Assembly, packing and machine workers stand for most of a shift, often where a stool would block the gangway. A plant operator wants a wearable seat for them: a leg support that the worker straps on, walks about in, and sits on wherever he stops, with his own feet on the floor to keep his balance.

It is worn indoors over work clothes and ordinary safety shoes, on flat floors that may be dusty or greasy. Different people share it from shift to shift, so it must fit each of them without tools. Sitting down and standing up should need no hand; setting the seat's height may take one. If the height control breaks, the seat must hold its last height. It must work a whole shift, every day, without recharging.

The operator's own workshop looks after the seats and pays for the repairs, so worn parts must come off with common hand tools. Some workers wear a shoulder harness, which clips on at the back of the waist with 30 mm side-release buckles. This is a middle-priced product: cost matters, but a seat that drops its wearer is worthless.

| Need | Target or limit |
|---|---|
| Yearly volume | 1,500 |
| Wearer's weight | up to 120 kg, half on each leg |
| Proof load | twice that, once, without damage |
| Wearer's height | 150 to 200 cm |
| Waist over clothes | 800 to 1,150 mm |
| Shoe, measured round sole and instep | up to 370 mm |
| Seat height at any one fit | stepless over at least 90 mm |
| Lowest seat, at any fit | at most 700 mm above the floor |
| Mass worn | at most 3.6 kg |

# The design

**What one leg carries when its wearer sits**

Half of 120 kg is 590 N on each leg. The load runs from the sole on the floor to the pin under the seat. In the longest size at the lowest seat, that line passes 212 mm behind the knee axle, so the knee must hold 590 N x 0.212 m = 125 Nm. If the shank then stands upright, the line leans back by 182 mm in 567, and on grease the foot tries to slide with 590 x 182/567 = 190 N. The force along the line is then 620 N, so knee, strut and carriage carry 5% more. These two cases size most of the device.

**Holding 125 Nm, yet walking**

A motor with a reducer and a battery at each knee would use up much of the 3.6 kg and need charging. A ratchet gives steps. A friction brake of 30 mm radius would need 125/0.03 = 4.2 kN of friction. I choose a locking gas spring behind the knee. Its lever at the lowest seat is 56 mm, so it carries 125/0.056 = 2.2 kN. It is ordered with a rigid oil lock for 5 kN, which also covers the proof load.

Pinned at both ends, a locked spring would lock the walking leg too. So its cylinder stands in a guide tube that only pushes on it. When the wearer sits, the tube bottoms on the cylinder; when he rises, it draws off, by up to 62 mm, with 61 mm still overlapping. A rubber buffer stands 0.8 mm proud to take the first of the blow.

The knee axle lies 61 mm ahead of the shank's sleeve, and the strut's lower pin only 1 mm from the sleeve's axis. The strut therefore pushes straight down into the sleeve. The axle carries about 1.7 kN in two 10 mm plastic bushes, 1,700/(2 x 10 x 7) = 12 MPa. The 8 mm strut pins see 2,240/(2 x 50) = 22 MPa in shear.

The knee stops 14 degrees short of in line. Even in the worst size the load line then passes 11 mm behind the axle, so the leg always folds under the sitter and cannot snap forward.

**Getting the load to the floor**

The load could go into the shoe. But the side arm must run beside the shoe, about 85 mm from the leg's line, and 590 N there would bend it with 50 Nm. Instead each leg has its own rubber foot behind the heel, and the arm only guides it. The lower tube's tip stands on a steel ring on the foot's stud, at 590/104 mm² = 6 MPa.

**Sixteen sizes without tools**

The lower tube slides in the shank's sleeve and the seat's carriage in a rail on the thigh. Each has four windows for a sprung button: three steps of 28 mm below, three of 25 mm above. The shank button's flat flank bears 590/(10 x 2.4) = 25 MPa. A screw tip in a closed groove stops tube and carriage 1 mm past their last windows, so nothing falls apart in the hand.

At the longest shank 67 mm of tube stays in the sleeve, and the side force of 180 N, 138 mm below the mouth, levers there with 25 Nm. Ribs near the bore's corners take it, because the middle of a flat wall would bow. At the top seat window the load bends the carriage at the rail's end with 544 N x 75 mm = 41 Nm, held over 58 mm. That pries at the rail's lips, so the rail is extruded aluminium with 3 mm walls.

**One lever for both struts**

Two levers would let the seats end up at different heights. One orange lever on the right thigh pulls two wires; the left one crosses under the seats in a hose. The valve lever's arms are 22.5 and 3 mm, 7.5 to 1, so 1 mm at the valve takes 7.5 of the lever's 12 mm and leaves 4.5 for slack. The valve's 50 N becomes 50/7.5 = 7 N in each wire, before friction. The valves shut by themselves, so a broken wire leaves the seat set.

**Following the shoe**

The device's ankle lies behind the wearer's, so the distance between them changes in a step. The side arm therefore swivels, pitches 30 degrees each way and carries a sprung slider with 50 mm of travel. A steel stud on the slider enters a plate strapped to the shoe, where a magnet draws it in and a latch holds it. The stud is pointed and the latch ramped, so it clicks in without looking.

**Hanging from the waist**

A padded belt carries each leg on a webbing hanger. Elastic straps with hook tape draw the belt tight, and its buckle adjusts at both ends. Two tabs at the back hold the shoulder harness's buckle halves.

**What 1,500 a year asks of the pieces**

That is 3,000 of most leg pieces, enough for moulds. The frames, tubes, covers and seat shell are PA6-GF30, with most walls 2 to 4 mm thick. Frames and tubes part down the middle, with draft to both sides and slides for bores and windows. Shank frame, thigh frame and seat serve either leg; among the moulded pieces only the arms, the shoe plates, the parts of the height lever and the plain thigh cover that takes their place on the left leg belong to one leg. The slider's runner, the strut's guide ring and the height lever are acetal, pins and studs steel. Straps are cut by laser or steel-rule die. The gas spring, cables, buckles, bushes, clips and screws are bought.

**Assembly and repair**

Strut, thigh, lower leg, seat and shoe fitting are built first. The thigh goes into the shank's fork and is pinned and clipped; tube and carriage slide in, and two stop screws close the leg. Screwed covers give access to the knee axle, the strut's pins and the cables. A lid on the shank lets a spanner reach the cable adjuster with the strut in place. The rubber foot unscrews with a 6 mm key through its sole.

**Check against the brief**

- 120 kg wearer: to be tested. I estimate 52 MPa in the seat carriage, 55 with the shank upright, against about 60 for a lasting load, a thinner margin than I like. Each leg is proof-loaded with the carriage in its top window.
- Proof load: missed by my sum, and still to be tested. The strut's lock covers it, 5 kN against 4.7, but the carriage would see twice its 55 MPa, 110, against about 100 that its plastic bears once. This is the most doubtful target. For both loads the carriage must become aluminium like the rail, which yields near 240 MPa; the pair then weighs 0.12 kg more and costs more.
- Height 150 to 200 cm: to be tested on people. The knee axle stands 408 to 492 mm above the sole, and the seat moves 75 mm along the thigh.
- Waist: met, 780 to 1,200 mm.
- Shoe: met, up to 410 mm.
- Stepless seat height: met, about 100 mm in the smallest size and 140 mm in the largest.
- Lowest seat: met, about 625 mm at most, with the foot tilted onto its edge.
- Mass: missed. The pieces add up to 3.92 kg, 0.32 kg over; the two aluminium rails weigh about 0.15 kg, and the ankles' studs and collars 0.2 kg. Aluminium carriages make it 4.04 kg. I know no cheap cure: does the buyer accept that?
- Height held if the control breaks: met for a broken wire; missed for one that jams while pulled, which holds its valve open. The valve must shut against a stuck wire.
- No recharging: met, there are no electrics. Daily use isn't shown: strut, wires and carriage need an endurance test.
- Walking: missed at a high seat. The knee folds 71 degrees from its straight stop at the lowest setting but 15 at the highest, and the drawn step takes 36. The strut must let go while the leg swings.
- Sitting and standing without a hand: met, the guide tube bottoms and draws off by itself. Fitting without tools: met, by buttons, buckles and hook tape. 30 mm harness buckles: met in width, but makes differ, so the plant's must be tried.
- Greasy or dusty floors: to be tested. With the shank upright the foot needs a friction of 182/567 = 0.32, more than grease usually leaves, or else it leans on the shoe. Its plain sole needs a tread.
- Hand-tool repair: met for covers, knee and strut pins, foot, cables and strut; missed for the ankle's collar, which is pinned for good in its arm and replaced with it, and for the sewn straps, which need a sewing machine. Arm and collar must be stocked as one spare, which the foot's 6 mm key frees. The seat straps must close with webbing slides; the other straps are changed with the belt, shoe strap or latch they are sewn to, and the glued seat pad with its pan.
- 1,500 a year at a middle price: not costed; it must be before release.

Two weak spots remain. The shoe coupling has little margin above the 190 N of a slipping foot. If it fails on grease, the wearer falls: it must hold the proof load's 2 x 190 = 380 N, and a pull test has to show which piece needs strengthening. And the shank's neck has corners 7 mm thick, which may show sink marks.

None of these changes is in the model that follows yet. Next:

1. Redraw and proof-load the carriage, strut, foot and shoe coupling; no release before that.
2. Cost the product and get the buyer's answer on the mass, also before release.
3. Redraw the seat straps by then too.

design.py (build123d, millimetres) builds the pieces and their assembly, and ends with product, the parts list, where each made piece names the folder of its shop programs. Its other words: bodies: what moves as one, the first standing still; joins: how the copies of a body hold; joints: a tree, each at 0 in the pose drawn; stops: copies that meet at the end of a range; loops: pins that close a linkage; couples: gears, screws, belts and cables; springs: their two ends; cables: drawn only; order: each copy with the way it comes from, and how far; show: about six seconds of the product at work; stands: false if it is held, hung or bolted down; slings: cloth or cord fast to two bodies; bends: pressed aside as the other moves; carries: the load of its use; yearly: how many are made in a year; spec: the ratings, loads, sizes and flows of such a product; drives: what moves each axis; tools: tool points with their payload. Part 1 of 4:

FILE: design.py
"""Wearable sitting exoskeleton: two passive legs with locking gas springs, hung from a waist belt."""

import functools
import math

from build123d import *


# Each leg has x forward and y to the left. Shank sizes run from the knee axle with z up the sleeve,
# thigh sizes from the knee axle with z up the seat rail. Outlines are corners (u, v, radius).
DRAFT, LEAST_DRAFT = 0.6, 0.52
PLAY = 0.2
WALL, FILLET = 3, 2
SLIP, GRIP, LEAD_IN = 0.05, 0.05, 0.5  # what a ground pin is under its size, a pressed pin's hole, and the chamfer of a bore

# Knee: the fold is the angle between sleeve and rail; the links stand at 156 degrees at 29 and at 100 at 85.
# At the straight stop the load's line lies behind the axle in every size, so the knee always folds under the sitter.
FOLD_STRAIGHT, FOLD_HIGH, FOLD_LOW = 14, 29, 85
AXLE_D, AXLE_HEAD, AXLE_SEAT, AXLE_BOSS = 10, (13, 2.2), 29.2, 20  # the head is a hexagon
BUSH_OD, BUSH_L, BUSH_FLANGE, BUSH_T = 12, 7, 18, 1
PIN_D, PIN_HEAD, PIN_SEAT, PIN_BOSS, PIN_CHAMFER = 8, (12, 1.8), 22.8, 15, 0.6
AXLE_CLIP, PIN_CLIP, CLIP_LAND = (8, 16, 1), (6, 12, 0.7), 1.2  # E-clips DIN 6799: groove, outside, thickness
UPPER_PIN, LOWER_PIN = (-15, 55), (-62, -184)
LEDGE_Z, STOP_PAD = -8, (5, 36, 2)

# Small screws of the covers
SCREW_D, SCREW_L, SCREW_HEAD, PILOT_D, SCREW_CLEAR, WELL_D, BOSS_D = 2.2, 6.5, 4.2, 1.7, 2.5, 4.8, 6
LID_SCREW_L, LID_WELL, LID_PAD = 8, 1.9, (6.4, 1.5)

# Shank frame
SLEEVE_X, SLEEVE_TOP, SLEEVE_END = -61, -203, -354
SLEEVE_D, SLEEVE_W, SLEEVE_FLARE, SLEEVE_LIP = 34, 38, 0.8, 3
CHEEK = [(-78, -204, 0), (-45, -204, 0), (20.5, -1, 7), (9, 16, 10), (-13, 16, 10)]
CHEEK_REAR, CHEEK_FRONT = (CHEEK[0][:2], CHEEK[4][:2]), (CHEEK[1][:2], CHEEK[2][:2])
CHEEK_Y, CHEEK_LEAN, CHEEK_T, CHEEK_END = 32, 2, 7.3, -195
SHANK_COVER = [(-75.3, CHEEK_END, 6), (-42.1, CHEEK_END, 6), *CHEEK[2:]]
SHANK_COVER_T, SHANK_SCREWS = 2, [(-6, -22), (-50, -160)]
CHEEK_TRUSS = [(-17, -4), (2, -50), (-40, -84), (-22, -122), (-60, -150), (-38, -176)]
WINDOW, WINDOW_Z, WINDOW_PITCH, WINDOWS, WINDOW_SET = (12.4, 10.4), -250, 28, 4, 2
WINDOW_RIM = 0.6  # chamfer that lets the fingertip follow the button
GUIDE_RIB, GUIDE_RIB_AT = 3, (10.5, 13)  # from the middle of the side walls, and of front and rear
SLEEVE_CORNER = 1.5  # of the bore at its top; the radius grows with the draft towards the mouth
# The neck: outside, a long hollow blend; inside, the cheeks' webs lean in until they stand on the sleeve's side walls
NECK = [(CHEEK_END, -42.6, 23.6, 2), (-197.5, -43.2, 21.5, 2), (-203, -43.5, 20.2, 2.5), (-211, -43.7, 19.4, 3.4)]  # height, front, half width, corner
NECK_END, NECK_WEB, NECK_WEB_T, NECK_ROUND = -221, ((20.9, -125), (15.4, -195)), 3.4, 3  # the web's inner face

# Service lid on the shank's front, from its middle: behind it a spanner reaches the barrel adjuster and its nut
HATCH_Z, HATCH, HATCH_H, HATCH_WALL = -157, (54, 42, 4), 4.8, 1.8
HATCH_PAD, HATCH_GAP, HATCH_WINDOW, HATCH_SCREW_U = 1.5, 0.1, (28, 21, 4, 0, -151), 21.5

# End stops of the size slides: the tip of a screw runs in a closed groove, which ends just past the last window
OVERRUN, SHANK_STOP, SHANK_STOP_Z, SHANK_STOP_GROOVE = 1, (3, 8), -296, (3.4, 2.4)
SEAT_STOP, SEAT_STOP_GROOVE = (4, 6), (4.6, 3.2)

# Pocket cover over the foot of the strut
POCKET_TOP, POCKET_TIP, POCKET_BACK, POCKET_WALL = -101, -203.6, -80.5, 2
POCKET_FLANGE = [(-28, POCKET_TOP, 2), (-24, POCKET_TIP, 22), (24, POCKET_TIP, 22), (28, POCKET_TOP, 2)]
POCKET_BULGE = [(-20.6, POCKET_TOP + 30, 0), (-19.6, -195, 18), (19.6, -195, 18), (20.6, POCKET_TOP + 30, 0)]
POCKET_CROWN = [(40, 0), (12, 0.8), (7, 2), (3.4, 4), (1, 6.8), (0, 10)]  # depth under the back, inset
POCKET_SCREWS = [(-24.6, -105), (24.6, -105), (0, -200.6)]

# Lower tube, from the centre of the arm's eye
EYE_Z, TUBE_X, TUBE_D, TUBE_W, TUBE_TOP = -425, 4, 27, 31, 166
TUBE_TIP_D, TUBE_TIP_Z, TUBE_CONE = 16.7, 7.2, [(8.4, 13.6), (11.5, 17), (17, 27), (25, 38)]
TUBE_CELL, TUBE_RIB, TUBE_CELLS, TUBE_FIRST_CELL = 14, 2.4, 11, 21
BUTTON_Z = WINDOW_Z - WINDOW_SET * WINDOW_PITCH - EYE_Z
NUT_Z, NUT_SLOT, NUT_STOP = 30, (13.2, 9.6), 7.6
REAR_CELL, NUT_CELL = 1.3, 0.6  # depth of the cells in the rear face, and of the two behind the nut
NUT_CORE = [(7.6, 18.5, 1), (10, 18.5, 1), (13.8, 26, 1), (13.8, 40.6, 1), (8.9, 40.6, 1), (8.9, 29, 1)]

# Size button of shank and seat
BUTTON_NOSE, BUTTON_BODY, BUTTON_H, BUTTON_TRAVEL = (12, 4.4), (15, 13.5), 10, 6
BUTTON_FLANK, BUTTON_DOME = 2.4, 3.9  # the flank bears the load; once that is pressed in, the window's edge rides over the dome
BUTTON_BORE, BUTTON_SEAT, BUTTON_CORE = 6.6, 1.5, (8, 4)

# Foot and its stud
FOOT_D, FOOT_TOP, FOOT_SOLE, FOOT_ROUND = 48, -15.5, -39, 8
# The tube's tip stands on a steel ring, and that on the journal's shoulder; the nut is tightened on the shank's shoulder, steel on steel
STUD_HEAD, STUD_HEAD_Z, STUD_NECK_D, JOURNAL_D, STUD_SHANK_D, STUD_THREAD, STUD_TOP = (24, 3), -25, 16.7, 14, 12, 8, 41
THRUST_RING, STUD_RELIEF, RUN = (18, 12, 1), (6.4, 2), 0.1  # shim ring DIN 988; the thread's relief; play of turned journals
JOURNAL_END = TUBE_TIP_Z - THRUST_RING[2]
STUD_SOCKET, KEY_HOLE = (6.1, 6, 6.2, 8), 8  # for a 6 mm hexagon key, through the sole: flats and depth, pilot and its depth

# Swivel collar and side arm, from the centre of the eye with z along its bore
COLLAR_D, COLLAR_H, COLLAR_LEAD_IN = 24, 12, 0.3  # a slice of a ball
EYE_D, EYE_BORE, EYE_H = 38, COLLAR_D + 2 * PLAY, 14
EYE_PINS, EYE_PIN_START, EYE_BOSS = ((6, 12), (5, 16)), JOURNAL_D / 2 + 0.2, 11  # inner and outer pin
ARM_RISE, ARM_BEND_X, ARM_DROP, ARM_PITCH = 15, 30, -17, 30
ARM_INNER, ARM_OUTER, ARM_H, ARM_L, ARM_SCREW_X, ARM_SCREW_SINK = 77, 94, 31, 251, 222, 6  # along the bar from the bend
ARM_ELBOW = [((15, 4), (-15, 6), 6.8, 6.8), ((17, 22), (-14, 24), 7, 7), ((22, 40), (-11, 47), 7.5, 7.5), ((30, 55), (-6, 72), 10, 10),
             ((41, 66), (8, 90), 16, 14), ((55, 73), (36, 96), 24, 21), ((72, 76), (67, 95.5), 28.5, 27.5), ((95, 77), (95, 94), 33, 33)]  # inner and outer edge, and their heights
ARM_RIBS, ARM_TRUSS_T = (130, 165), 3.2
ARM_TRUSS = [[(-2, 24), (-12, 38), (30, 57), (22, 94), (64, 76), (80, 94), (97, 77)],
             [(2, 24), (20, 40), (-4, 72), (42, 68), (50, 94)]]  # crossed ribs close the elbow against twisting

# Shoe slider, from the arm's screw: x along the bar, z square to it
SLIDER_X, SLIDER_H, SLIDER_T, SLIDER_FLOOR, SLIDER_TRAVEL = (-104, 16), 36, 9.2, 2.3, 50
LID_T, SLIDER_WELL = 4.2, 3.5  # the lid holds the shoe stud against the leg's drag, and its screws lie in wells
# The leg drags 71 beside the slide and the runner guides over 58, so friction takes about half of a pull; the slider stands clear of the arm
RUNNER_X, RUNNER_NOSE, RUNNER_NECK, RUNNER_TROUGH, RUNNER_FLOOR, SLIDER_GAP = (-45.5, 7.5), (5, 19), 24.4, 20.2, 2.6, 0.5
RUNNER_KEY, RUNNER_SEAT, RUNNER_NUT, RUNNER_SPRING_X, RUNNER_SCREW_X = (50, 9, 0, -19), 1.4, 5.6, -5, -40
SPRING_ROD_D, SPRING_ROD_Y, SPRING_ROD_SEAT, LID_SCREW_IN = 3, 6.6, 1.5, 4.8
# The stud runs in two bearings, one on each side of the latch: its journal in the housing, its head in a ring of the shoe plate
SHOE_X, SHOE_STUD_D, SHOE_GROOVE_D, SHOE_FLANGE, SHOE_JOURNAL_D, SHOE_RING_D = 4, 10, 6.5, (16, 1.2), 14, 15
SHOE_LAND, SHOE_CONE = 2.6, 40  # of the head, and the half angle of the cone that lifts the latch

# Shoe plate with its latch, from the stud's axis
SHOE_PLATE = [(-67, 1, 3), (-26, -22, 20), (6, -24, 10), (15, -36, 4), (43, -45, 5), (65, 11, 6), (24, 37, 10), (-20, 42, 14), (-67, 31, 3)]
GIRTH_AT, GIRTH_LEAN, GIRTH_SLOTS, HEEL_AT, SHOE_WIDTH, HEEL_X = (45, 0), 20, (-33, 6), (-64.5, 16), 107, -96
SHOE_CAP = [(-27, -17, 12), (27, -17, 12), (19, 35, 7), (-19, 35, 7)]
SHOE_CAP_T, SHOE_CAP_WALL, SHOE_GAP, MAGNET = 13, 3.4, 0.3, (10, 2)
LATCH_W, LATCH_T, LATCH_LIFT, LATCH_TOP, LATCH_BAR = 18, 2.6, 4, 45.5, 4.5
LATCH_NOTCH_R, LATCH_RAMP, SHOE_SCREWS = 7, 1.4, [(-15.6, 12), (15.6, 12), (0, -11)]
KEEPER, KEEPER_X = (1.8, 30), 7.3

# Thigh frame
THIGH_Y, THIGH_COVER_T, THIGH_COVER_WALL, THIGH_FRONT, THIGH_TOP = 19.5, 4, 1.8, 42, 197
LOBE_R, NOSE_X, THIGH_REAR = 12, 17, 20
THIGH_SIDE = [(36, 34, 60), (42.4, 66, 40), (42.4, THIGH_TOP, 8), (THIGH_REAR, THIGH_TOP, 5), (THIGH_REAR, 158, 60), (-28.5, 53, 12), (-18, 12, 8)]
THIGH_COVER = [(22.5, 6, 3), *THIGH_SIDE[:-1], (-19, 16, 5), (10, 16, 6)]
FORK = [(-60, 80, 0), (-12, 71.5, 0), (4, 63, 8), (20, 30, 5), (5, 11, 0), (0, 7, 0), (0, -9.2, 0), (8, -9.4, 0), (8, -20, 0), (-60, -22, 0)]
FORK_Y, THIGH_TRAY_Y, THIGH_WEB = 16.4, 16.6, 3
THIGH_POCKETS = [[(5.6, 7.6, 1), (10.2, 1.2, 8), (6.6, -5.2, 1), (13.6, -6.8, 1), (30.2, 30, 1), (24, 30, 1), (22.5, 26, 1)],
                 [(23, 33, 1), (31.5, 33, 1), (39, 66, 2), (9.5, 61, 1)],
                 [(8.5, 63.6, 1), (39, 68.6, 1), (39, 98, 1), (2.6, 68.6, 0.6)],
                 [(-5.6, 71.6, 1), (-1.6, 69.2, 1), (39, 101.2, 1), (39, 114, 1), (8.5, 114, 1), (-5, 75, 1)],
                 [(9.5, 116.6, 1), (39, 116.6, 1), (39, THIGH_TOP - WALL, 4.8), (23.2, THIGH_TOP - WALL, 2), (23.2, 156, 30)]]
GROOVE = [(66, 14, 11), (100, 10, 7), (140, 3, 0.5)]  # height, half width, depth
GROOVE_CORES = {10.5: [(-13, 75, 1), (-2, 75, 1), (9, 110, 1), (2, 110, 1)], 7: [(1, 106, 1), (8, 106, 1), (24, 152, 1), (20.6, 152, 1)]}
THIGH_SCREWS = [(20, 44), (22, 122)]
EAR_D, EAR_ROOM = 16, 2.4
# The hose leaves the top rear corner, leaning back under the pan. A grommet is bonded on it; the cover shuts that into a notch and squeezes it onto the hose
HOSE_D, HOSE_Z, HOSE_LEAN, HOSE_COLLAR = 9, 185.5, 50, (13.4, 9)  # so that the pan clears it in the smallest size
GROMMET_D, GROMMET_NOTCH, GROMMET_FLANGE = 12.4, 11.6, (14.6, 19, 2.4)
HOSE_Y = THIGH_Y - GROMMET_NOTCH / 2
# It is 444 long between the collars; the top windows ask 436 with the pans tilted forward. Its bows, as points and headings from the right and the left thigh
HOSE_BOWS = ([((-9, -26, 231), (0.15, -1, 0.3)), ((-23, -60, 278), (-0.55, 0.15, 1))], [((-22, 42, 273), (-0.15, 0.75, -1)), ((-22, 47, 232), (0.1, -0.5, -1))])
EAR_DOME = [(-10.6, 10.6, 10), (-10.6, -8, 8), (-2, -22, 5), (11.5, -13, 8), (10.6, 10.6, 10)]  # on the cover, from the upper pin
EAR_SKIRT = [(-10.4, 14, 13), (-10.8, -8, 8), (-2, -29, 6), (16, -16, 12), (15, 14, 11)]
WEB_WINDOW, WIRE_WAY = [(25.5, 98, 2), (32, 98, 2), (32, 120, 2), (25.5, 120, 2)], [(9, 46, 1), (13, 38, 1), (19, 52, 1), (15, 59, 1)]

# Seat rail and carriage
RAIL_Z, RAIL_L, RAIL_W, RAIL_H, RAIL_R = 125.5, 105, 47, 23, 5
RAIL_WALL, RAIL_LIP, RAIL_RELIEF = 3, 7, 0.4  # the lips are relieved, so the carriage bears at their roots
RAIL_PITCH, RAIL_SET, RAIL_WINDOW_X, RAIL_SCREW_PITCH = 25, 2, RAIL_H / 2, 35
RAIL_WINDOW_R, RAIL_HOLE = 1.5, (4.5, 9.2)
INSERT = (4, 5, 8)  # heat-set insert M4 x 8: thread, the hole that its maker gives, length; its knurl is left off
TILT_OVER_BUTTON, CARRIAGE_TAIL, CARRIAGE_FORK = 90, 43, (10.5, 10)
HORN, HORN_OVER_PIN = (-18.2, -10), 9.6  # where the carriage's horns carry the pan at its backward stop, from the tilt pin
FORK_CORES = [[(-8.4, 13.4, 1), (-7.2, 5.2, 1), (-0.8, 8.8, 1)], [(-5, -6.4, 1), (-5, -16, 0), (5, -16, 0), (5, -6.4, 1), (0, -9.4, 1)]]
TILT_PIN_D, TILT_HEAD, TILT_SEAT_Y, TILT_WASHER = 8, (12, 2.5), 16.8, (12, 4.3, 1)  # the head is a hexagon
TILT_PIN_L, TILT_TAP = 2 * TILT_SEAT_Y + PLAY, (4, 11, 3.3, 14)

# Height lever with its wire carrier
LEVER_X, LEVER_Z, LEVER_TRAVEL, TONGUE_W, TONGUE = 31, 151, 12, 5, (-15, 9)
LEVER_BASE = [(-14, -22, 7), (7, -22, 6), (7, -3, 5), (3, 3, 4), (-2, 14, 2), (-8, 14, 2)]
LEVER_CUP, LEVER_OUT = [(-13, -21, 6), (6, -21, 5), (6, -4, 4), (-10, -4, 4)], 18
CARRIER, CARRIER_PEG, CARRIER_KEY, LEVER_SCREW_V = (13, 8.5), (4, 16), (11, 3), 2
# Bowden cables, lined with PTFE. A ferrule is crimped on each end of a sheath, and is held both ways by its neck: in the cover's comb, and in a barrel adjuster
WIRE_D, SHEATH_D, SHEATH_X, SHEATH_Y, SHEATH_STOP, SHEATH_SEAT = 1.2, 3.5, 2.8, 18.75, 131, 6
FERRULE_D, FERRULE_FLOOR, FERRULE_NECK, FERRULE_HEAD = 4.2, 0.5, (2.6, 1.8), 1.2
BARREL_X, BARREL_THREAD, BARREL_HEAD, BARREL_OUT, BARREL_STOP = 19.5, (4, 12), (6, 8), 6.5, 4.5
# From the thigh's wire way to the barrel each sheath is 203 long, 12 more than the straight knee needs: points and headings on the shank
KNEE_LOOP = [((-7, -13, -4), (0.5, -0.3, -1)), ((0, -8, -45), (-0.2, 0.5, -1)), ((-26, 13, -87), (-0.7, 0, -1))]

# Guide tube and gas spring, from the upper pin with z up the strut
GUIDE_R, GUIDE_L, GUIDE_Y, BARREL_R, GUIDE_FLOOR, GUIDE_BORE = 15.4, 141, 15.9, 12.5, 14.5, 22.6
GUIDE_FIN = [(-1, -9, 0), (-1, -GUIDE_L, 0), (10, -GUIDE_L, 0), (21.5, -52, 40), (32, -21, 2), (10, -9, 0)]
RING_OD, RING_L = 26, 26
BUFFER, BUFFER_POCKET = (11, 4), (13, 3.2)  # the rubber takes the blow, then the cylinder stands on the seat round it
GUIDE_SEAT = GUIDE_FLOOR + BUFFER_POCKET[1]
BARB_W, BARB_Z, BARB_OUT, RING_SLIT, RING_TONGUE = 5, 20.5, 0.6, 1.2, 14
CYLINDER_D, CYLINDER_L, ROD_D, HEAD, HEAD_TOP, HEAD_END = 22, 121, 10, 20, 31, -8
SPARE_STROKE = 3
VALVE_LEVER, VALVE_Z, VALVE_DROOP, VALVE_SWING = (-3, 20.3), 13, 6, 28  # 7.5 to 1 from wire to valve

# Seat pan, from the tilt pin
PAN_CROWN, PAN_R, PAN_DISH_R, PAN_SLOPE, PAN_T = 11, 140, 190, 30, 3.6
PAN = [(-82, -64, 24), (134, -69, 22), (134, 69, 22), (-82, 64, 24)]
PAD, PAD_T, PAD_END = [(-64, -61, 18), (30, -63, 60), (74, -51, 30), (130, -50, 20), (130, 50, 20), (74, 51, 30), (30, 63, 60), (-64, 61, 18)], 8, 61
PAD_ROUND = 4
HIP_BAR_D, HIP_BAR_ANGLE, HIP_NOTCH, BAND_SLOT = 5, 33, (-63, 42), (48, 6.5, 102, 57.4)
TILT_MIN, TILT_MAX, LUG_R, LUG_T = 26, 60, 8, 3.4
PAN_RIB_Y, PAN_RIB_H, PAN_RIB_T, PAN_CROSS_RIB = 26.5, 6.5, 2.6, ((-13.5, 20), 100)

# Coil springs: wire, outside diameter, active coils, free length, fitted length; drawn as the tubes they fill
BUTTON_SPRING, LEVER_SPRING = (0.6, 6, 8, 23, 18), (0.5, 6, 18, 42, 31)
SLIDER_SPRING, LATCH_SPRING = (0.7, 6.4, 51, 117, 96), (0.4, 4, 12, 21, 16)

# Webbing, and the buckles on it. Band, shoe straps and belt have a loop face, which the hook tapes grip at any length
HIP_TWIST, HIP_FOLD = (-30, 20), (-15, 60)  # twisted inward, one leg meets the other
WEBBING_T, HANGER_W, SHOE_STRAP_W, BAND_W, BAND_T, BAND_AT, STITCH = 1.2, 30, 20, 50, 1.5, 31, 0.05
HOOK_T, BAND_HOOK, GIRTH_HOOK, HEEL_HOOK, TAB_HOOK = 1.5, 24, 30, 36, 36  # thickness and lengths of the hook tapes
HEEL_LAP = 100
BAND_LOOP, BAND_RIBS, SEAM = [(56, 7.4), (96, 72), (80, 136), (0, 170)], 6, (1.6, 0.2)  # half of the band, across and up from the pan
BAND_TAB, PULL_TAB = (22, 38), (20, 48, 20)  # sizes, and the pull tab's lean
BUCKLE_H, BUCKLE_L, BUCKLE_SOCKET, BUCKLE_SLOT, BUCKLE_BAR, BUCKLE_WALL, BUCKLE_RING = 8, 55, 35, 3.8, 3.6, 1.4, 6.5
EYE_R, LADDER_R, RING_PITCH, RING_BAR, RING_LAP, TRIANGLE = 3.6, 3, 12, 3.4, 32, (32, 20)
ADJUSTER_L, ADJUSTER_V, ADJUSTER_BAR, VEST_V, VEST_LAP = 26, 14, (4, 3), 61, 20  # the middle bar: diameter and height
LINK_D, LINK_T, LINK_L, LINK_AT = 20, 3, 104, ((8, 0.3), (10, 0.45))  # on which step of each seat strap, and how far along it
LINK_DROP, LINK_HEM = 31, [(12, -LINK_L / 2, 0), (12, -40, 20), (0, 0, 90), (12, 40, 20), (12, LINK_L / 2, 0)]  # its ends are sewn face to face under the hose

# Both hangers are cut straight and alike, and set alike; the tails let the seats down by 30 or draw them up by 40
HANGER_Y, HANGER_L, SEAT_STRAP_L, SEAT_STRAP_LAP, HIP_EYE = 47, 345, 227, 36, 13  # the long eye cocks on the pan's bar as the legs spread
HANGER_LIE = ([8, (-27, 10, 26), 46], [5, (118, 5, 15), 17, (-147, 5, 10), 14])
SEAT_STRAP_LIE = ([29, (-9, 14, 37), 24, (-42, 14, -33), 32], [28, (-32, 14, -19), 13, (18, 14, 9), 47])
HANGER_TAIL, VEST_DROOP = ([(-105, 4), 20, (-45, 25)], [(-65, 4), 30, (-25, 60)]), 85

# Waist belt: its plan as runs and (angle, radius) bends from the middle of the back, and its edges along it
BELT_T, BELT_PAD_T, BELT_PANEL_T, BELT_W, TENSION_W, TENSION_V, TENSION_T = 2, 4, 1, 50, 44, 84, 1.5
BELT_PLAN = [66, (45, 52), 48, (45, 97), 12, (70, 104)]
BELT_EDGES, BELT_SEAMS = [(0, 0, 104), (66, 0, 104), (180, 34, 132), (370, 47, 118)], (4, 10, 16)
PANEL_W, VENT_D, VENT_PITCH = 56, 1.6, 5
GREY_TAB, TAB_LAP = [(0, 22), (64, 22), (96, 8), (104, 7)], 20  # length and half width
# Both halves of the belt's buckle are ladder locks: drawn in or let out, the belt goes round 780 to 1200
# The tension straps are elastic and lie slack; ahead of their hooks the belt's loop face is bare for 45, to draw them tight
FRONT_STRAP_AT, FRONT_TAIL = 56, (90, 70)  # the angle on the last bend where it is sewn on; the tail, folded once

SIDES = (-1, 1)
FEET = ((43, -66), (57, 107))
YAW, ROLL, LEAN, FOLD = (-21, 33), (-9, 2.5), (29, 22), (74, 72)
SWIVEL, PITCH, SHOE_TURN, TILT = (-5, -4), (17, 14), (-12, -10), (44, 46)
PELVIS, PELVIS_YAW, BELT_AT, BELT_TILT = (180, 53), 9, (-197, 678), 25

WORN_JOINTS = ("hip fold", "seat tilt", "knee", "arm pitch", "shoe slide")
POSTURES = {
    "sitting": ((0, 0, 0, 0, 0), (0, 0, 0, 0, 0)),
    "perching": ((15, 0, -22, -5, 0), (20, -5, -20, -4, 0)),
    "standing": ((44, -9, -56, -14, 0), (52, -16, -54, -14, 0)),
    "stepping": ((44, -9, -56, -14, 0), (32, -18, -22, -7, 37)),
}


def tan(degrees):
    return math.tan(math.radians(degrees))


def sin(degrees):
    return math.sin(math.radians(degrees))


def cos(degrees):
    return math.cos(math.radians(degrees))


def turned(u, v, degrees):
    """The point (u, v), turned anticlockwise about the origin."""
    return u * cos(degrees) - v * sin(degrees), u * sin(degrees) + v * cos(degrees)


def on_line(line, v):
    """Where the line through two points (u, v) passes the height v."""
    (u0, v0), (u1, v1) = line
    return u0 + (u1 - u0) * (v - v0) / (v1 - v0)


def outline(corners, inset=0.0):
    """The face inside corners (u, v, radius), drawn in by inset; small fillets keep their radius."""
    points = [Vector(u, v) for u, v, _ in corners]
    hand = math.copysign(1, sum(p.cross(q).Z for p, q in zip(points, points[1:] + points[:1])))
    arcs = []
    for k, point in enumerate(points):
        a, b = (point - points[k - 1]).normalized(), (points[(k + 1) % len(points)] - point).normalized()
        tip = point + Vector(0, 0, hand).cross(a + b) * (inset / (1 + a.dot(b)))
        turn = math.atan2(a.cross(b).Z, a.dot(b))
        r = corners[k][2] if corners[k][2] <= FILLET else max(corners[k][2] - inset * hand * math.copysign(1, turn), 0.3)
        reach = r * math.tan(abs(turn) / 2)
        arcs.append((tip - a * reach, tip + (b - a).normalized() * r * (1 / math.cos(turn / 2) - 1), tip + b * reach))
    edges = []
    for arc, following in zip(arcs, arcs[1:] + arcs[:1]):
        if (arc[0] - arc[2]).length > 1e-6:
            edges.append(Edge.make_three_point_arc(*arc))
        if (arc[2] - following[0]).length > 1e-6:
            edges.append(Edge.make_line(arc[2], following[0]))
    return Face(Wire(edges))


def oblong(w, h, r=0.0, u=0.0, v=0.0):
    """Corners of a rectangle about (u, v)."""
    return [(u + a * w / 2, v + b * h / 2, r) for a, b in ((-1, -1), (1, -1), (1, 1), (-1, 1))]


def disc(d, u=0.0, v=0.0):
    """Corners of a circle about (u, v)."""
    return oblong(d, d, d / 2, u, v)


def hexagon(flats):
    """Corners of a hexagon with two flats upright."""
    return [(*turned(0, flats / 2 / cos(30), 60 * k), 0) for k in range(6)]


def shifted(corners, u, v):
    return [(a + u, b + v, r) for a, b, r in corners]


def strip(a, b, w):
    """Corners of a rib from a to b."""
    side = (Vector(*b) - Vector(*a)).normalized().cross(Vector(0, 0, w / 2))
    return [(p[0] + k * side.X, p[1] + k * side.Y, 0) for p, k in ((a, 1), (b, 1), (b, -1), (a, -1))]


def stepped(corners, levels, plane=Plane.XY):
    """Sections for a ruled loft: the outline at each level (height, inset)."""
    return [plane.offset(height) * outline(corners, inset) for height, inset in levels]


def drafted(corners, start, end, plane=Plane.XY, draft=DRAFT, inset=0.0):
    """Sections of a wall, boss or core that narrows from start to end."""
    return stepped(corners, [(start, inset), (end, inset + abs(end - start) * tan(draft))], plane)


def two_sided(corners, half, plane=Plane.XZ, draft=DRAFT, edge=0.0):
    """Sections of a body that narrows to both sides of its parting, with its edges broken."""
    lean = (half - edge) * tan(draft)
    levels = [(half - edge, lean)] + [(half, lean + edge)] * bool(edge)
    return stepped(corners, [(-h, i) for h, i in levels[::-1]] + [(0, 0)] + levels, plane)


def ruled(sections):
    """The ruled loft as a solid, for patterns of pockets."""
    return Solid.make_loft([section.outer_wire() for section in sections], ruled=True)


def cheek_y(z):
    """Half the width over the shank's cheeks."""
    return CHEEK_Y + z * tan(CHEEK_LEAN)


def cheek_plane(inward=0.0):
    """The outer face of the right cheek."""
    return Plane((0, inward - CHEEK_Y, 0), (1, 0, 0), (0, -1, -tan(CHEEK_LEAN)))


def flange_plane():
    """The rear edges of the cheeks, on which the pocket cover sits."""
    (x0, z0), (x1, z1) = CHEEK_REAR
    return Plane((x0, 0, z0), (0, -1, 0), (z0 - z1, 0, x1 - x0))


def strut_length(fold):
    return math.dist(turned(*UPPER_PIN, fold), LOWER_PIN)


def strut_lean(fold):
    x, z = turned(*UPPER_PIN, fold)
    return math.degrees(math.atan2(x - LOWER_PIN[0], z - LOWER_PIN[1]))


def channel_sections():
    """The room between the cheeks, open to the rear."""
    top, floor = cheek_y(0) - CHEEK_T, SLEEVE_TOP + WALL + 0.7
    inner = [(top, 40, 0), (top, -16, 0), (*NECK_WEB[0], 0), (on_line(NECK_WEB, floor), floor, NECK_ROUND), (BOSS_D, floor, 0), (BOSS_D - 2, floor + 1.4, 0)]
    return drafted(inner + [(-y, z, r) for y, z, r in inner[::-1]], -110, 40, Plane.YZ, inset=-110 * tan(DRAFT))


def channel_side():
    """The same room from the side: behind the front wall, and over its ledge."""
    front = lambda z: on_line(CHEEK_FRONT, z) - WALL - 0.6
    shelf = NOSE_X + 0.7 - STOP_PAD[0]
    return [(-110, SLEEVE_TOP, 0), (front(SLEEVE_TOP), SLEEVE_TOP, 0), (front(LEDGE_Z - 6), LEDGE_Z - 6, 0), (shelf, LEDGE_Z - 3, 0),
            (shelf, LEDGE_Z, 0), (40, LEDGE_Z, 0), (40, 40, 0), (-110, 40, 0)]


@functools.cache
def channel_core():
    """Two shoulders stand into the channel, carry the lower pin and centre the release head."""
    x, z = LOWER_PIN
    r, run = PIN_BOSS / 2, 30
    shoulder = [(-r, -r, r), (run, -r - run * tan(DRAFT), 0), (run, r + run * tan(DRAFT), 0), (-r, r, r)]
    face = Plane((x, -HEAD / 2 - PLAY, z), (1, tan(DRAFT), 0), (tan(DRAFT), -1, 0))
    with BuildPart() as channel:
        loft(channel_sections(), ruled=True)
        extrude(Plane.XZ * outline(channel_side()), 40, both=True, mode=Mode.INTERSECT)
        right = ruled(stepped(shoulder, [(0, 0.8), (0.8, 0), (HEAD, 0)], face))
        add([right, right.mirror(Plane.XZ)], mode=Mode.SUBTRACT)
    return channel.part


def window_core(z):
    """A window in the sleeve's rear face, with its chamfered rim."""
    face = SLEEVE_X - SLEEVE_D / 2 - on_line(((-0.15, SLEEVE_TOP), (SLEEVE_FLARE + 0.15, SLEEVE_END)), z)
    levels = [(SLEEVE_X - TUBE_D / 2 + 1, 0), (face + WINDOW_RIM, -0.04), (face - 1, -WINDOW_RIM - 1), (SLEEVE_X - SLEEVE_D, -WINDOW_RIM - 1.2)]
    return ruled(stepped(oblong(*WINDOW, 1, 0, z), levels, Plane.YZ))


def shank_stop_seat():
    """Under the head of the screw whose tip runs in the lower tube's groove."""
    return Pos(SLEEVE_X + TUBE_D / 2 - SHANK_STOP_GROOVE[1] + 2 * PLAY + SHANK_STOP[1], 0, SHANK_STOP_Z) * Rot(Y=90)


def window_heights():
    return [WINDOW_Z - k * WINDOW_PITCH for k in range(WINDOWS)]


def pocket_screws():
    """The points on the cheeks' rear edges that the pocket cover is screwed to."""
    return [(on_line(CHEEK_REAR, z), y, z) for y, z in POCKET_SCREWS]


def sleeve_section(z, rear, front, half, r):
    """Its rear and front faces rise to the parting."""
    ridge = half * tan(DRAFT)
    return Plane.XY.offset(z) * outline([(rear, -half, r), (front, -half, r), (front + ridge, 0, 0), (front, half, r), (rear, half, r), (rear - ridge, 0, 0)])


def sleeve_sections():
    """From under the cheeks through the neck, and down to the lip."""
    lip = SLEEVE_END + SLEEVE_LIP
    rear = lambda z: max(on_line(CHEEK_REAR, z) + 0.4, SLEEVE_X - SLEEVE_D / 2)
    flares = [(NECK_END, 0), (lip + 0.8, SLEEVE_FLARE), (lip, SLEEVE_FLARE + 0.8), (SLEEVE_END, SLEEVE_FLARE + 0.8)]
    return ([sleeve_section(z, rear(z), *row) for z, *row in NECK]
            + [sleeve_section(z, SLEEVE_X - SLEEVE_D / 2 - out, SLEEVE_X + SLEEVE_D / 2 + out, SLEEVE_W / 2 + out, 4 + out) for z, out in flares])


def hatch_plane():
    """On the shank's front, with x up along it."""
    (x0, z0), (x1, z1) = CHEEK_FRONT
    return Plane((on_line(CHEEK_FRONT, HATCH_Z), 0, HATCH_Z), (x1 - x0, 0, z1 - z0), (z1 - z0, 0, x0 - x1))


def hatch_window():
    x = hatch_plane().origin.X
    return ruled(drafted(oblong(*HATCH_WINDOW), x - 10, x + 16, Plane.YZ, 1))


def hatch_screws(height):
    return [Location(hatch_plane()) * Pos(side * HATCH_SCREW_U, 0, height) for side in SIDES]


def make_shank_frame():
    with BuildPart() as tray:
        loft(drafted(SHANK_COVER, CHEEK_Y + 2, 18, Plane.XZ, inset=WALL - 0.2), ruled=True)
        (y0, z0), (y1, z1) = NECK_WEB
        web = [(CHEEK_T - WALL - 0.2 - cheek_y(20), 20, 0), (-y0 - NECK_WEB_T, z0, 0), (-y1 - NECK_WEB_T, z1, 0), (0, z1, 0), (0, 20, 0)]
        extrude(Plane.YZ * outline(web), 100, both=True, mode=Mode.SUBTRACT)
        low, high = (LOWER_PIN[1] + k * (PIN_BOSS / 2 - WALL + 0.2) for k in (-1, 1))
        core = [(LOWER_PIN[0], high, 0), (LOWER_PIN[0], low, 0), *((on_line(CHEEK_FRONT, z) - WALL - 0.6, z, 1) for z in (low, high))]
        loft(drafted(core, cheek_y(low), HEAD / 2 + WALL, Plane.XZ), ruled=True)  # in the shoulder
        for a, b in zip(CHEEK_TRUSS, CHEEK_TRUSS[1:]):
            loft(drafted(strip(a, b, 2.4), 17, CHEEK_Y + 3, Plane.XZ), ruled=True, mode=Mode.SUBTRACT)
        loft(drafted(disc(PIN_BOSS + 2.4, *LOWER_PIN), HEAD / 2, PIN_SEAT, Plane.XZ), ruled=True, mode=Mode.SUBTRACT)
        bosses = [disc(AXLE_BOSS), *(disc(BOSS_D + 1, *at) for at in SHANK_SCREWS)]
        x, _, z = pocket_screws()[0]
        for boss in bosses + [oblong(17, 5.5, 1, x + 1, z)]:
            loft(drafted(boss, 17, CHEEK_Y + 3, Plane.XZ), ruled=True, mode=Mode.SUBTRACT)
    with BuildPart() as shank:
        loft(drafted(CHEEK, 0, CHEEK_Y + 2, Plane.XZ), ruled=True)
        split(bisect_by=cheek_plane(), keep=Keep.BOTTOM)
        split(bisect_by=Plane.XY.offset(CHEEK_END), keep=Keep.TOP)
        pad = oblong(HATCH[0] - 2 * (HATCH_WALL + 2 * PLAY), 2 * HATCH_PAD)  # it stiffens the window's edge and places the lid
        loft(drafted(pad, 0, HATCH[1] / 2 - HATCH_WALL - 2 * PLAY, Plane(hatch_plane().origin, hatch_plane().x_dir, (0, -1, 0))), ruled=True)
        add(tray.part, mode=Mode.SUBTRACT)
        for x, z in SHANK_SCREWS:  # seats and pilot holes of the cover's screws
            with Locations(Plane.XZ * Pos(x, z, shank_screw_seat(z))):
                Cylinder(BOSS_D / 2 + 1.2, 6, align=(Align.CENTER, Align.CENTER, Align.MIN), mode=Mode.SUBTRACT)
                Cylinder(PILOT_D / 2, 16, mode=Mode.SUBTRACT)
        mirror(about=Plane.XZ)
        loft(sleeve_sections(), ruled=True)
        with Locations(shank_stop_seat()):
            Cone(SHANK_STOP[0] + 3, SHANK_STOP[0] + 0.5, WALL, align=(Align.CENTER, Align.CENTER, Align.MAX))
            Hole(SHANK_STOP[0] / 2, SHANK_STOP[1])
        add([channel_core(), sleeve_core(), hatch_window(), *(window_core(z) for z in window_heights())], mode=Mode.SUBTRACT)
        with Locations(*hatch_screws(HATCH_PAD)):
            Hole(PILOT_D / 2, SCREW_L)
        # The axle's head lies in a hexagon in the right cheek, its clip on a lowered boss in the left one
        loft(drafted(hexagon(AXLE_HEAD[0] + PLAY), AXLE_SEAT, CHEEK_Y + 1, Plane.XZ, -1), ruled=True, mode=Mode.SUBTRACT)
        loft(drafted(disc(AXLE_BOSS + 0.4), -AXLE_SEAT, -CHEEK_Y - 1, Plane.XZ, -1), ruled=True, mode=Mode.SUBTRACT)
        for (x, z), d, seat in (((0, 0), AXLE_D, AXLE_SEAT), (LOWER_PIN, PIN_D, PIN_SEAT)):
            with Locations(Plane.XZ * Pos(x, z, seat)):
                CounterSinkHole(d / 2 + 0.05, d / 2 + 0.05 + LEAD_IN, 2 * seat + 1, 90)
        with Locations(*[Location(at, (0, 90, 0)) for at in pocket_screws()]):
            Cylinder(PILOT_D / 2, 2 * SCREW_L, mode=Mode.SUBTRACT)
    return shank.part


def shank_screw_seat(z):
    return cheek_y(z) - 1.4


@functools.cache
def sleeve_core():
    """The sleeve's bore has draft; eight parallel ribs beside its round corners guide the lower tube."""
    d, w = TUBE_D + 2 * PLAY, TUBE_W + 2 * PLAY
    with BuildPart() as core:
        flares = [(z, (SLEEVE_TOP - z) * tan(LEAST_DRAFT)) for z in (SLEEVE_TOP, SLEEVE_END - 40)]
        loft([Plane.XY.offset(z) * outline(oblong(d + 0.1 + 2 * out, w + 0.1 + 2 * out, SLEEVE_CORNER + out, SLEEVE_X)) for z, out in flares], ruled=True)
        with BuildSketch(Plane.XY.offset(SLEEVE_TOP + 1)):
            with Locations((SLEEVE_X, 0)):
                with GridLocations(d + 4, 2 * GUIDE_RIB_AT[1], 2, 2):
                    Rectangle(4, GUIDE_RIB)
                with GridLocations(2 * GUIDE_RIB_AT[0], w + 4, 2, 2):
                    Rectangle(GUIDE_RIB, 4)
        extrude(amount=SLEEVE_END - SLEEVE_TOP - 42, mode=Mode.SUBTRACT)
    return core.part


@functools.cache
def make_shank_cover_right():
    with BuildPart() as cover:
        loft(stepped(SHANK_COVER, [(0, 0.45), (0.6, 0.5), (SHANK_COVER_T, 2.2)], cheek_plane()), ruled=True)
        for x, z in SHANK_SCREWS:
            seat = shank_screw_seat(z)
            loft(drafted(disc(BOSS_D + 1.6, x, z), seat + 2, seat, Plane.XZ, 3), ruled=True)
            with Locations(Plane.XZ * Pos(x, z, seat + 1.4)):
                Cylinder(WELL_D / 2, 6, align=(Align.CENTER, Align.CENTER, Align.MIN), mode=Mode.SUBTRACT)
                Cylinder(SCREW_CLEAR / 2, 6, mode=Mode.SUBTRACT)
    return cover.part


def make_shank_cover_left():
    with BuildPart() as cover:
        add(mirror(make_shank_cover_right(), Plane.XZ, mode=Mode.PRIVATE))
    return cover.part


def pocket_bulge(inset):
    return stepped(POCKET_BULGE, [(POCKET_BACK + inset + depth, side + inset * (1 - side / 16)) for depth, side in POCKET_CROWN], Plane.YZ)


def make_pocket_cover():
    with BuildPart() as flange:
        loft(drafted(POCKET_FLANGE, -40, POCKET_BACK - 5, Plane.YZ, 1, inset=-0.2), ruled=True)
        split(bisect_by=flange_plane().offset(2.6), keep=Keep.BOTTOM)
    with BuildPart() as cover:
        loft(pocket_bulge(0), ruled=True)
        add(flange.part)
        for x, y, z in pocket_screws():
            loft(drafted(disc(BOSS_D + 0.6, y, z), x + 3, x - 3.8, Plane.YZ, 2), ruled=True)
        split(bisect_by=flange_plane(), keep=Keep.TOP)
        loft(pocket_bulge(POCKET_WALL), ruled=True, mode=Mode.SUBTRACT)
        split(bisect_by=Plane((POCKET_BACK, 0, POCKET_TOP - 1), z_dir=(-tan(1), 0, 1)), keep=Keep.BOTTOM)
        with Locations(*[Location((x - 2, y, z), (0, -90, 0)) for x, y, z in pocket_screws()]):
            Cylinder(WELL_D / 2 - 0.2, 4, align=(Align.CENTER, Align.CENTER, Align.MIN), mode=Mode.SUBTRACT)
            Cylinder(SCREW_CLEAR / 2, 8, mode=Mode.SUBTRACT)
    return cover.part

def make_service_lid():
    """From the shank's front face."""
    with BuildPart() as lid:
        loft(stepped(oblong(*HATCH), [(HATCH_GAP, 0), (HATCH_H - 1, 0.15), (HATCH_H, 1.1)]), ruled=True)
        loft(drafted(oblong(*HATCH[:2], 1), -1, HATCH_H - HATCH_WALL, draft=1, inset=HATCH_WALL), ruled=True, mode=Mode.SUBTRACT)
        for side in SIDES:
            loft(drafted(oblong(9, BOSS_D + 1.6, 2, side * (HATCH_SCREW_U + 0.5)), HATCH_H - 1, HATCH_PAD, draft=2), ruled=True)
        with Locations(*[(side * HATCH_SCREW_U, 0, HATCH_H) for side in SIDES]):
            CounterBoreHole(SCREW_CLEAR / 2, WELL_D / 2, LID_WELL, depth=HATCH_H)
    return lid.part


def make_stop_pad():
    with BuildPart() as pad:
        with BuildSketch():
            RectangleRounded(*STOP_PAD[:2], 1)
        extrude(amount=STOP_PAD[2])
    return pad.part


def button_pocket(plane, shoulder):
    """Sections of the pocket that guides a size button, whose shoulder rests so far out."""
    size = oblong(BUTTON_BODY[0] + 2 * PLAY, BUTTON_H + 2 * PLAY, 1)
    return drafted(size, shoulder - BUTTON_BODY[1] - BUTTON_TRAVEL, shoulder + 10, plane, -LEAST_DRAFT)


def sleeve_wall():
    """From the lower tube's middle to the sleeve's bore, where the button rests on it."""
    return TUBE_D / 2 + PLAY + 0.05 + (SLEEVE_TOP - EYE_Z - BUTTON_Z - BUTTON_H / 2) * tan(LEAST_DRAFT)


def tube_button_plane():
    return Plane((TUBE_X, 0, BUTTON_Z), (0, -1, 0), (-1, 0, 0))


def slide_range(pitch, setting):
    """From the window that is set back to the first, and on to the last."""
    return -setting * pitch, (WINDOWS - 1 - setting) * pitch + OVERRUN


def tube_groove():
    """In the front face, for the stop screw."""
    (width, deep), (short, long), reach = SHANK_STOP_GROOVE, slide_range(WINDOW_PITCH, WINDOW_SET), SHANK_STOP[0] / 2
    low, high, face = SHANK_STOP_Z - EYE_Z + short - OVERRUN - reach, SHANK_STOP_Z - EYE_Z + long + reach, TUBE_X + TUBE_D / 2
    return ruled(drafted(oblong(width, high - low, 1, 0, (low + high) / 2), face - deep, face + TUBE_D, Plane.YZ, -DRAFT))


def nut_slot():
    """Open to the left; its blind end is half a hexagon, which centres the nut over the bore and shares its torque among four flats."""
    spread = (NUT_STOP + TUBE_W) / tan(30)
    with BuildPart() as slot:
        loft(drafted(oblong(*NUT_SLOT, 0, 0, NUT_Z + NUT_SLOT[1] / 2), NUT_STOP, -TUBE_W, Plane.XZ, -LEAST_DRAFT), ruled=True)
        extrude(outline([(0, -NUT_STOP, 0), (spread, TUBE_W, 0), (-spread, TUBE_W, 0)]), TUBE_TOP, dir=(0, 0, 1), mode=Mode.INTERSECT)
    return slot.part


def make_lower_tube():
    rows = [TUBE_FIRST_CELL + k * TUBE_CELL for k in range(TUBE_CELLS)]
    cell, groove = TUBE_CELL - TUBE_RIB, tube_groove()
    backing = SHANK_STOP_GROOVE[0] / 2 + TUBE_RIB  # half the width of the wall behind the groove
    with BuildPart() as tube:
        loft(two_sided(oblong(TUBE_D, TUBE_TOP, 1.5, TUBE_X, TUBE_TOP / 2), TUBE_W / 2, draft=LEAST_DRAFT, edge=0.8), ruled=True)
        with BuildSketch(Plane.XZ):
            Polygon((0, TUBE_TIP_Z), (TUBE_TIP_D / 2, TUBE_TIP_Z), *TUBE_CONE, (TUBE_CONE[-1][0], TUBE_TOP + 1), (0, TUBE_TOP + 1), align=None)
        revolve(axis=Axis.Z, mode=Mode.INTERSECT)
        cells = []
        for z in rows:
            floor = BUTTON_BODY[0] / 2 + WALL if z == BUTTON_Z else STUD_SHANK_D / 2 + WALL if z < STUD_TOP else WALL / 2
            high = min(cell, TUBE_TOP - WALL - z + cell / 2)
            middle = z - (cell - high) / 2
            deep = NUT_CELL if NUT_Z < z < STUD_TOP else REAR_CELL
            for side in (1, -1):  # deep cells in both sides, shallow ones in the rear face
                wide = max(floor, backing) if z + cell / 2 > groove.bounding_box().min.Z else floor
                cells.append(ruled(drafted(oblong(TUBE_D - 8, high, 1.5, TUBE_X + 0.4, middle), side * (TUBE_W / 2 + 1), side * wide, Plane.XZ, 1)))
                if wide > floor:
                    cells.append(ruled(drafted(oblong(TUBE_D - 9.6, high - 0.4, 1.2, TUBE_X - 0.1, middle), side * (wide + 1), side * floor, Plane.XZ, 1)))
                if z != BUTTON_Z:
                    cells.append(ruled(drafted(oblong(9.6, high, 0, side * 6, middle), TUBE_X - TUBE_D / 2 - 1, TUBE_X - TUBE_D / 2 + deep, Plane.YZ, 2)))
        for core, floor in ((oblong(2.6, cell, 1, TUBE_X + 9, BUTTON_Z), backing), (NUT_CORE, WALL / 2)):  # in front of the button and of the nut
            cells += [ruled(drafted(core, side * (TUBE_W / 2 + 1), side * floor, Plane.XZ)) for side in (1, -1)]
        add([*cells, groove, nut_slot()], mode=Mode.SUBTRACT)
        loft(button_pocket(tube_button_plane(), sleeve_wall()), ruled=True, mode=Mode.SUBTRACT)
        Cylinder((STUD_SHANK_D + RUN) / 2, NUT_Z, align=(Align.CENTER, Align.CENTER, Align.MIN), mode=Mode.SUBTRACT)
        Cylinder(STUD_THREAD / 2 + 0.3, STUD_TOP + 0.5, align=(Align.CENTER, Align.CENTER, Align.MIN), mode=Mode.SUBTRACT)
    return tube.part


def make_size_button():
    """The shoulder lies on z = 0, the nose stands above it."""
    with BuildPart() as button:
        loft(drafted(oblong(BUTTON_BODY[0], BUTTON_H, 1), 0, -BUTTON_BODY[1], draft=LEAST_DRAFT), ruled=True)
        loft(stepped(oblong(BUTTON_NOSE[0], BUTTON_H, 1), [(0, 0), (BUTTON_FLANK, 0.025), (BUTTON_NOSE[1], BUTTON_DOME)]), ruled=True)
        for core, top in ((disc(BUTTON_BORE), -BUTTON_SEAT), (oblong(*BUTTON_CORE, 1), BUTTON_NOSE[1] - WALL)):
            loft(drafted(core, top, -BUTTON_BODY[1] - 1, draft=-DRAFT), ruled=True, mode=Mode.SUBTRACT)
    return button.part


def stud_profile():
    """Head, neck, the collar's journal, the shank in the tube, and the thread with its relief."""
    (head, thick), (relief, wide), neck, thread = STUD_HEAD, STUD_RELIEF, STUD_NECK_D / 2, STUD_THREAD / 2
    journal, shank = (JOURNAL_D - RUN) / 2, (STUD_SHANK_D - SLIP) / 2
    return [(0, STUD_HEAD_Z), (head / 2, STUD_HEAD_Z), (head / 2, STUD_HEAD_Z + thick), (neck, STUD_HEAD_Z + thick), (neck, -JOURNAL_END),
            (journal, -JOURNAL_END), (journal, JOURNAL_END), (shank, JOURNAL_END), (shank, NUT_Z - 0.3), (shank - 0.3, NUT_Z),
            (relief / 2, NUT_Z), (relief / 2, NUT_Z + wide), (thread, NUT_Z + wide), (thread, STUD_TOP - 1), (thread - 1, STUD_TOP), (0, STUD_TOP)]


def make_foot_stud():
    with BuildPart() as stud:
        with BuildSketch(Plane.XZ):
            Polygon(*stud_profile(), align=None)
        revolve(axis=Axis.Z)
        flats, deep, pilot, drilled = STUD_SOCKET
        with BuildSketch(Plane.XZ):
            with Locations((0, STUD_HEAD_Z)):
                Polygon((0, 0), (pilot / 2, 0), (pilot / 2, drilled), (0, drilled + pilot / 2 / tan(59)), align=None)
        revolve(axis=Axis.Z, mode=Mode.SUBTRACT)
        with BuildSketch(Plane.XY.offset(STUD_HEAD_Z)):
            RegularPolygon(flats / 2, 6, major_radius=False)
        extrude(amount=deep, mode=Mode.SUBTRACT)
    return stud.part


def make_thrust_ring():
    return plain_tube(*THRUST_RING)


def make_foot():
    with BuildPart() as foot:
        revolve(Plane.XZ * outline([(0, FOOT_SOLE, 0), (FOOT_D / 2, FOOT_SOLE, FOOT_ROUND), (FOOT_D / 2, FOOT_TOP - 5.5, 7),
                                    (STUD_NECK_D / 2 + 2, FOOT_TOP, 3), (0, FOOT_TOP, 0)]), Axis.Z)
        revolve(Plane.XZ * outline([(r, z, 0) for r, z in stud_profile()]), Axis.Z, mode=Mode.SUBTRACT)
        loft(drafted(disc(KEY_HOLE), STUD_HEAD_Z + 1, FOOT_SOLE - 1, draft=-1), ruled=True, mode=Mode.SUBTRACT)
    return foot.part


def make_swivel_collar():
    with BuildPart() as collar:
        with BuildSketch(Plane.XZ):
            Circle(COLLAR_D / 2)
            Rectangle(COLLAR_D, COLLAR_H, align=(Align.MIN, Align.CENTER), mode=Mode.INTERSECT)
        revolve(axis=Axis.Z)
        with Locations((0, 0, COLLAR_H / 2)):
            CounterSinkHole(JOURNAL_D / 2, JOURNAL_D / 2 + COLLAR_LEAD_IN, counter_sink_angle=90)
        for side, (d, _) in zip((1, -1), EYE_PINS):
            extrude(Plane.XZ * outline(disc(d + RUN)), side * COLLAR_D, mode=Mode.SUBTRACT)
    return collar.part


def bar_frame():
    """The straight bar of the left arm: x along it from the bend, z = 0 at half its height."""
    return Pos(ARM_BEND_X, 0, ARM_DROP) * Rot(0, -ARM_RISE, 0) * Pos(0, 0, ARM_H / 2)


def arm_sections(inset=0.0):
    """Upright sections of the left arm from the eye round the elbow and along the bar; they run out below its underside."""
    top = lambda x: ARM_DROP + (x - ARM_BEND_X) * tan(ARM_RISE) + ARM_H / cos(ARM_RISE)
    end = ARM_BEND_X + ARM_L * cos(ARM_RISE)
    bar = [((x, ARM_INNER), (x, ARM_OUTER), top(x), top(x)) for x in (120, 150, 180, 210, 245, end + 5)]
    sections = []
    for inner, outer, inner_top, outer_top in ARM_ELBOW + bar:
        across = Vector(*outer) - Vector(*inner)
        low = min(inner_top, outer_top) - 40
        lean = 40 * tan(1)
        corners = [(-0.1, low, 0), (across.length + 0.1, low, 0), (across.length - lean, outer_top, 0 if inset else 4.5),
                   (lean, inner_top, 0 if inset else 3.5)]
        sections.append(Plane(inner, across, across.cross(Vector(0, 0, 1))) * outline([(u, v - 2 * inset * (v == low), r) for u, v, r in corners], inset))
    return sections


def arm_underside():
    """All that lies under the left arm."""
    with BuildPart() as under:
        extrude(Plane.YZ * outline([(-60, -EYE_H / 2, 0), (EYE_D / 2 + 2, -EYE_H / 2, 0), (140, -EYE_H / 2 - 14, 0), (140, -90, 0), (-60, -90, 0)]),
                360, both=True)
        with Locations(bar_frame() * Pos(100, 40, -ARM_H / 2)):
            Box(520, 200, 200, align=(Align.CENTER, Align.CENTER, Align.MAX))
    return under.part


def arm_boss_core():
    """Sections of the core over the screw of the left arm, behind the slider."""
    x, _, z = (bar_frame() * Pos(ARM_SCREW_X, 0, 0)).position
    return drafted(oblong(7, 6, 1.5, x, z + 9.4), 4 - ARM_INNER, WALL - ARM_OUTER, Plane.XZ, 1)


def runner_seat():
    """In the left arm's inner face: the pocket for the runner's key, and the pilot hole of its rear screw."""
    length, width, _, middle = RUNNER_KEY
    face = bar_frame() * Pos(ARM_SCREW_X, ARM_INNER, 0) * Rot(X=90)
    with BuildPart() as seat:
        with Locations(face * Pos(X=middle)):
            Box(length + PLAY, width + PLAY, 2 * RUNNER_SEAT)
        with Locations(face * Pos(X=RUNNER_SCREW_X)):
            Cylinder(PILOT_D / 2, 2 * (LID_SCREW_L + 0.5))
    return seat.part


def eye_pin_holes():
    """The inner pin's hole is open; the outer pin passes through it and the collar, and bottoms in the elbow."""
    (inner, _), (outer, length) = EYE_PINS
    with BuildPart() as holes:
        with Locations(Plane.XZ.offset(EYE_D / 2 - 0.3)):
            CounterSinkHole((inner - GRIP) / 2, inner / 2 + LEAD_IN, EYE_D / 2, 90, mode=Mode.ADD)
        extrude(Plane.XZ * outline(disc(outer - GRIP)), -EYE_PIN_START - length)
    return holes.part


@functools.cache
def make_side_arm_left():
    screw = bar_frame() * Pos(ARM_SCREW_X, 0, 0)
    end = (bar_frame() * Pos(ARM_L, 0, -ARM_H / 2)).position
    with BuildPart() as room:
        loft(arm_sections(WALL - 0.4))
        bosses = [(at.X, thick, at.Z - low) for at, thick, low in ((screw.position, 12, 7), ((screw * Pos(X=RUNNER_SCREW_X)).position, 4.4, 3))]
        for x, thick, low in [(x, 2, x * tan(ARM_RISE) - 40) for x in ARM_RIBS] + bosses:
            loft(drafted(oblong(thick, 60, 0, x, ARM_INNER), x * tan(ARM_RISE) + 12, low, inset=-0.3), ruled=True, mode=Mode.SUBTRACT)
        for a, b in (pair for truss in ARM_TRUSS for pair in zip(truss, truss[1:])):
            loft(drafted(strip(a, b, ARM_TRUSS_T), ARM_H + 5, -ARM_H, draft=LEAST_DRAFT, inset=-0.35), ruled=True, mode=Mode.SUBTRACT)
        loft(drafted(oblong(EYE_BOSS - 1, 2 * (EYE_PIN_START + EYE_PINS[1][1] + 4), 2), EYE_H, -EYE_H), ruled=True, mode=Mode.SUBTRACT)
        Cylinder(EYE_D / 2 - 1.3, 120, mode=Mode.SUBTRACT)
        split(bisect_by=Plane(end - Vector(WALL + 1, 0, 0), z_dir=(1, 0, tan(2))), keep=Keep.BOTTOM)
    with BuildPart() as bore:
        loft(two_sided(disc(EYE_BORE), EYE_H, Plane.XY, -1), ruled=True)
        with Locations(*[Rot(Y=side * ARM_PITCH) for side in SIDES]):  # at either stop these flares bed on the tube's tip and the stud's neck at once
            Cylinder((TUBE_TIP_D + RUN) / 2, 3 * EYE_H)
    with BuildPart() as arm:
        loft(arm_sections())
        split(bisect_by=Plane(end, z_dir=(1, 0, tan(8))), keep=Keep.BOTTOM)
        loft(stepped(disc(EYE_D), [(-EYE_H / 2 - 1, 0), (EYE_H / 2 - 2, 0.3), (EYE_H / 2 - 0.4, 1), (EYE_H / 2 + 0.3, 2.6)]), ruled=True)
        add(arm_underside(), mode=Mode.SUBTRACT)
        add(room.part, mode=Mode.SUBTRACT)
        add(bore.part, mode=Mode.SUBTRACT)
        add(eye_pin_holes(), mode=Mode.SUBTRACT)
        with Locations(screw * Pos(0, ARM_OUTER, 0) * Rot(-90, 0, 0)):
            CounterBoreHole(2.25, 4.6, ARM_SCREW_SINK, depth=20)
        add(runner_seat(), mode=Mode.SUBTRACT)
        loft(arm_boss_core(), ruled=True, mode=Mode.SUBTRACT)
    return arm.part


def make_side_arm_right():
    with BuildPart() as arm:
        add(mirror(make_side_arm_left(), Plane.XZ, mode=Mode.PRIVATE))
    return arm.part


def slider_spring_z():
    return PLAY + (SLIDER_FLOOR + SLIDER_T) / 2


def runner_bore():
    """The spring's rod passes through it."""
    size = disc(SPRING_ROD_D + 2 * PLAY, SPRING_ROD_Y, slider_spring_z())
    return ruled(drafted(size, RUNNER_SPRING_X - 1, SLIDER_X[1] + 10, Plane.YZ, -LEAST_DRAFT))


def make_runner():
    """Slider pieces have z from the arm's inner face toward the shoe. A trough for the spring, with two wings and a nose, screwed down at both ends."""
    (rear, front), length, middle, (nose, nose_w) = RUNNER_X, RUNNER_X[1] - RUNNER_X[0], sum(RUNNER_X) / 2, RUNNER_NOSE
    under, top, half, trough = 2 * PLAY + SLIDER_FLOOR, SLIDER_T, SLIDER_H / 2 - WALL - PLAY, RUNNER_TROUGH / 2
    wing = [(rear, half, 1), (front, half, 1), (front, nose_w / 2, 0), (front + nose, nose_w / 2, 1)]
    beside_nut = [(rear - 1, -trough, 0), (front - 2, -trough, 1), (front - 2, -5.8, 1), (RUNNER_SPRING_X - 1.5, -5.8, 1), (RUNNER_SPRING_X - 1.5, 2.4, 0),
                  (RUNNER_SPRING_X, 3, 0), (RUNNER_SPRING_X, trough, 0), (rear - 1, trough, 0)]
    with BuildPart() as runner:
        loft(drafted(oblong(*RUNNER_KEY), 0, -RUNNER_SEAT), ruled=True)
        loft(drafted(oblong(length, RUNNER_NECK, 0, middle), under, 0), ruled=True)
        loft(drafted(wing + [(u, -v, r) for u, v, r in wing[::-1]], under, top), ruled=True)
        loft(drafted(beside_nut, RUNNER_FLOOR, top + 1, draft=-DRAFT), ruled=True, mode=Mode.SUBTRACT)
        for core in (oblong(3.4, 10, 1, front + 1, -2.4), oblong(8, 2.2, 0.6, 1, half - 3.3)):
            loft(drafted(core, top, under + 2.2, draft=2), ruled=True, mode=Mode.SUBTRACT)
        add(runner_bore(), mode=Mode.SUBTRACT)
        with BuildSketch(Plane.XY.offset(top)):
            RegularPolygon(3.6, 6, major_radius=False)
        extrude(amount=-RUNNER_NUT, mode=Mode.SUBTRACT)
        Cylinder(2.2, 30, mode=Mode.SUBTRACT)
        with Locations((RUNNER_SCREW_X, 0, RUNNER_FLOOR)):
            CounterBoreHole(SCREW_CLEAR / 2, WELL_D / 2, LID_WELL)
    return runner.part


def slider_outline():
    return oblong(SLIDER_X[1] - SLIDER_X[0], SLIDER_H, 3, sum(SLIDER_X) / 2)


def lid_screws():
    return [(x, side * (SLIDER_H / 2 - LID_SCREW_IN)) for x in (SLIDER_X[0] + LID_SCREW_IN, SLIDER_X[1] - LID_SCREW_IN) for side in SIDES]


def spring_rod_length():
    return SLIDER_X[1] - SLIDER_X[0] - 2 * (WALL - SPRING_ROD_SEAT + PLAY)
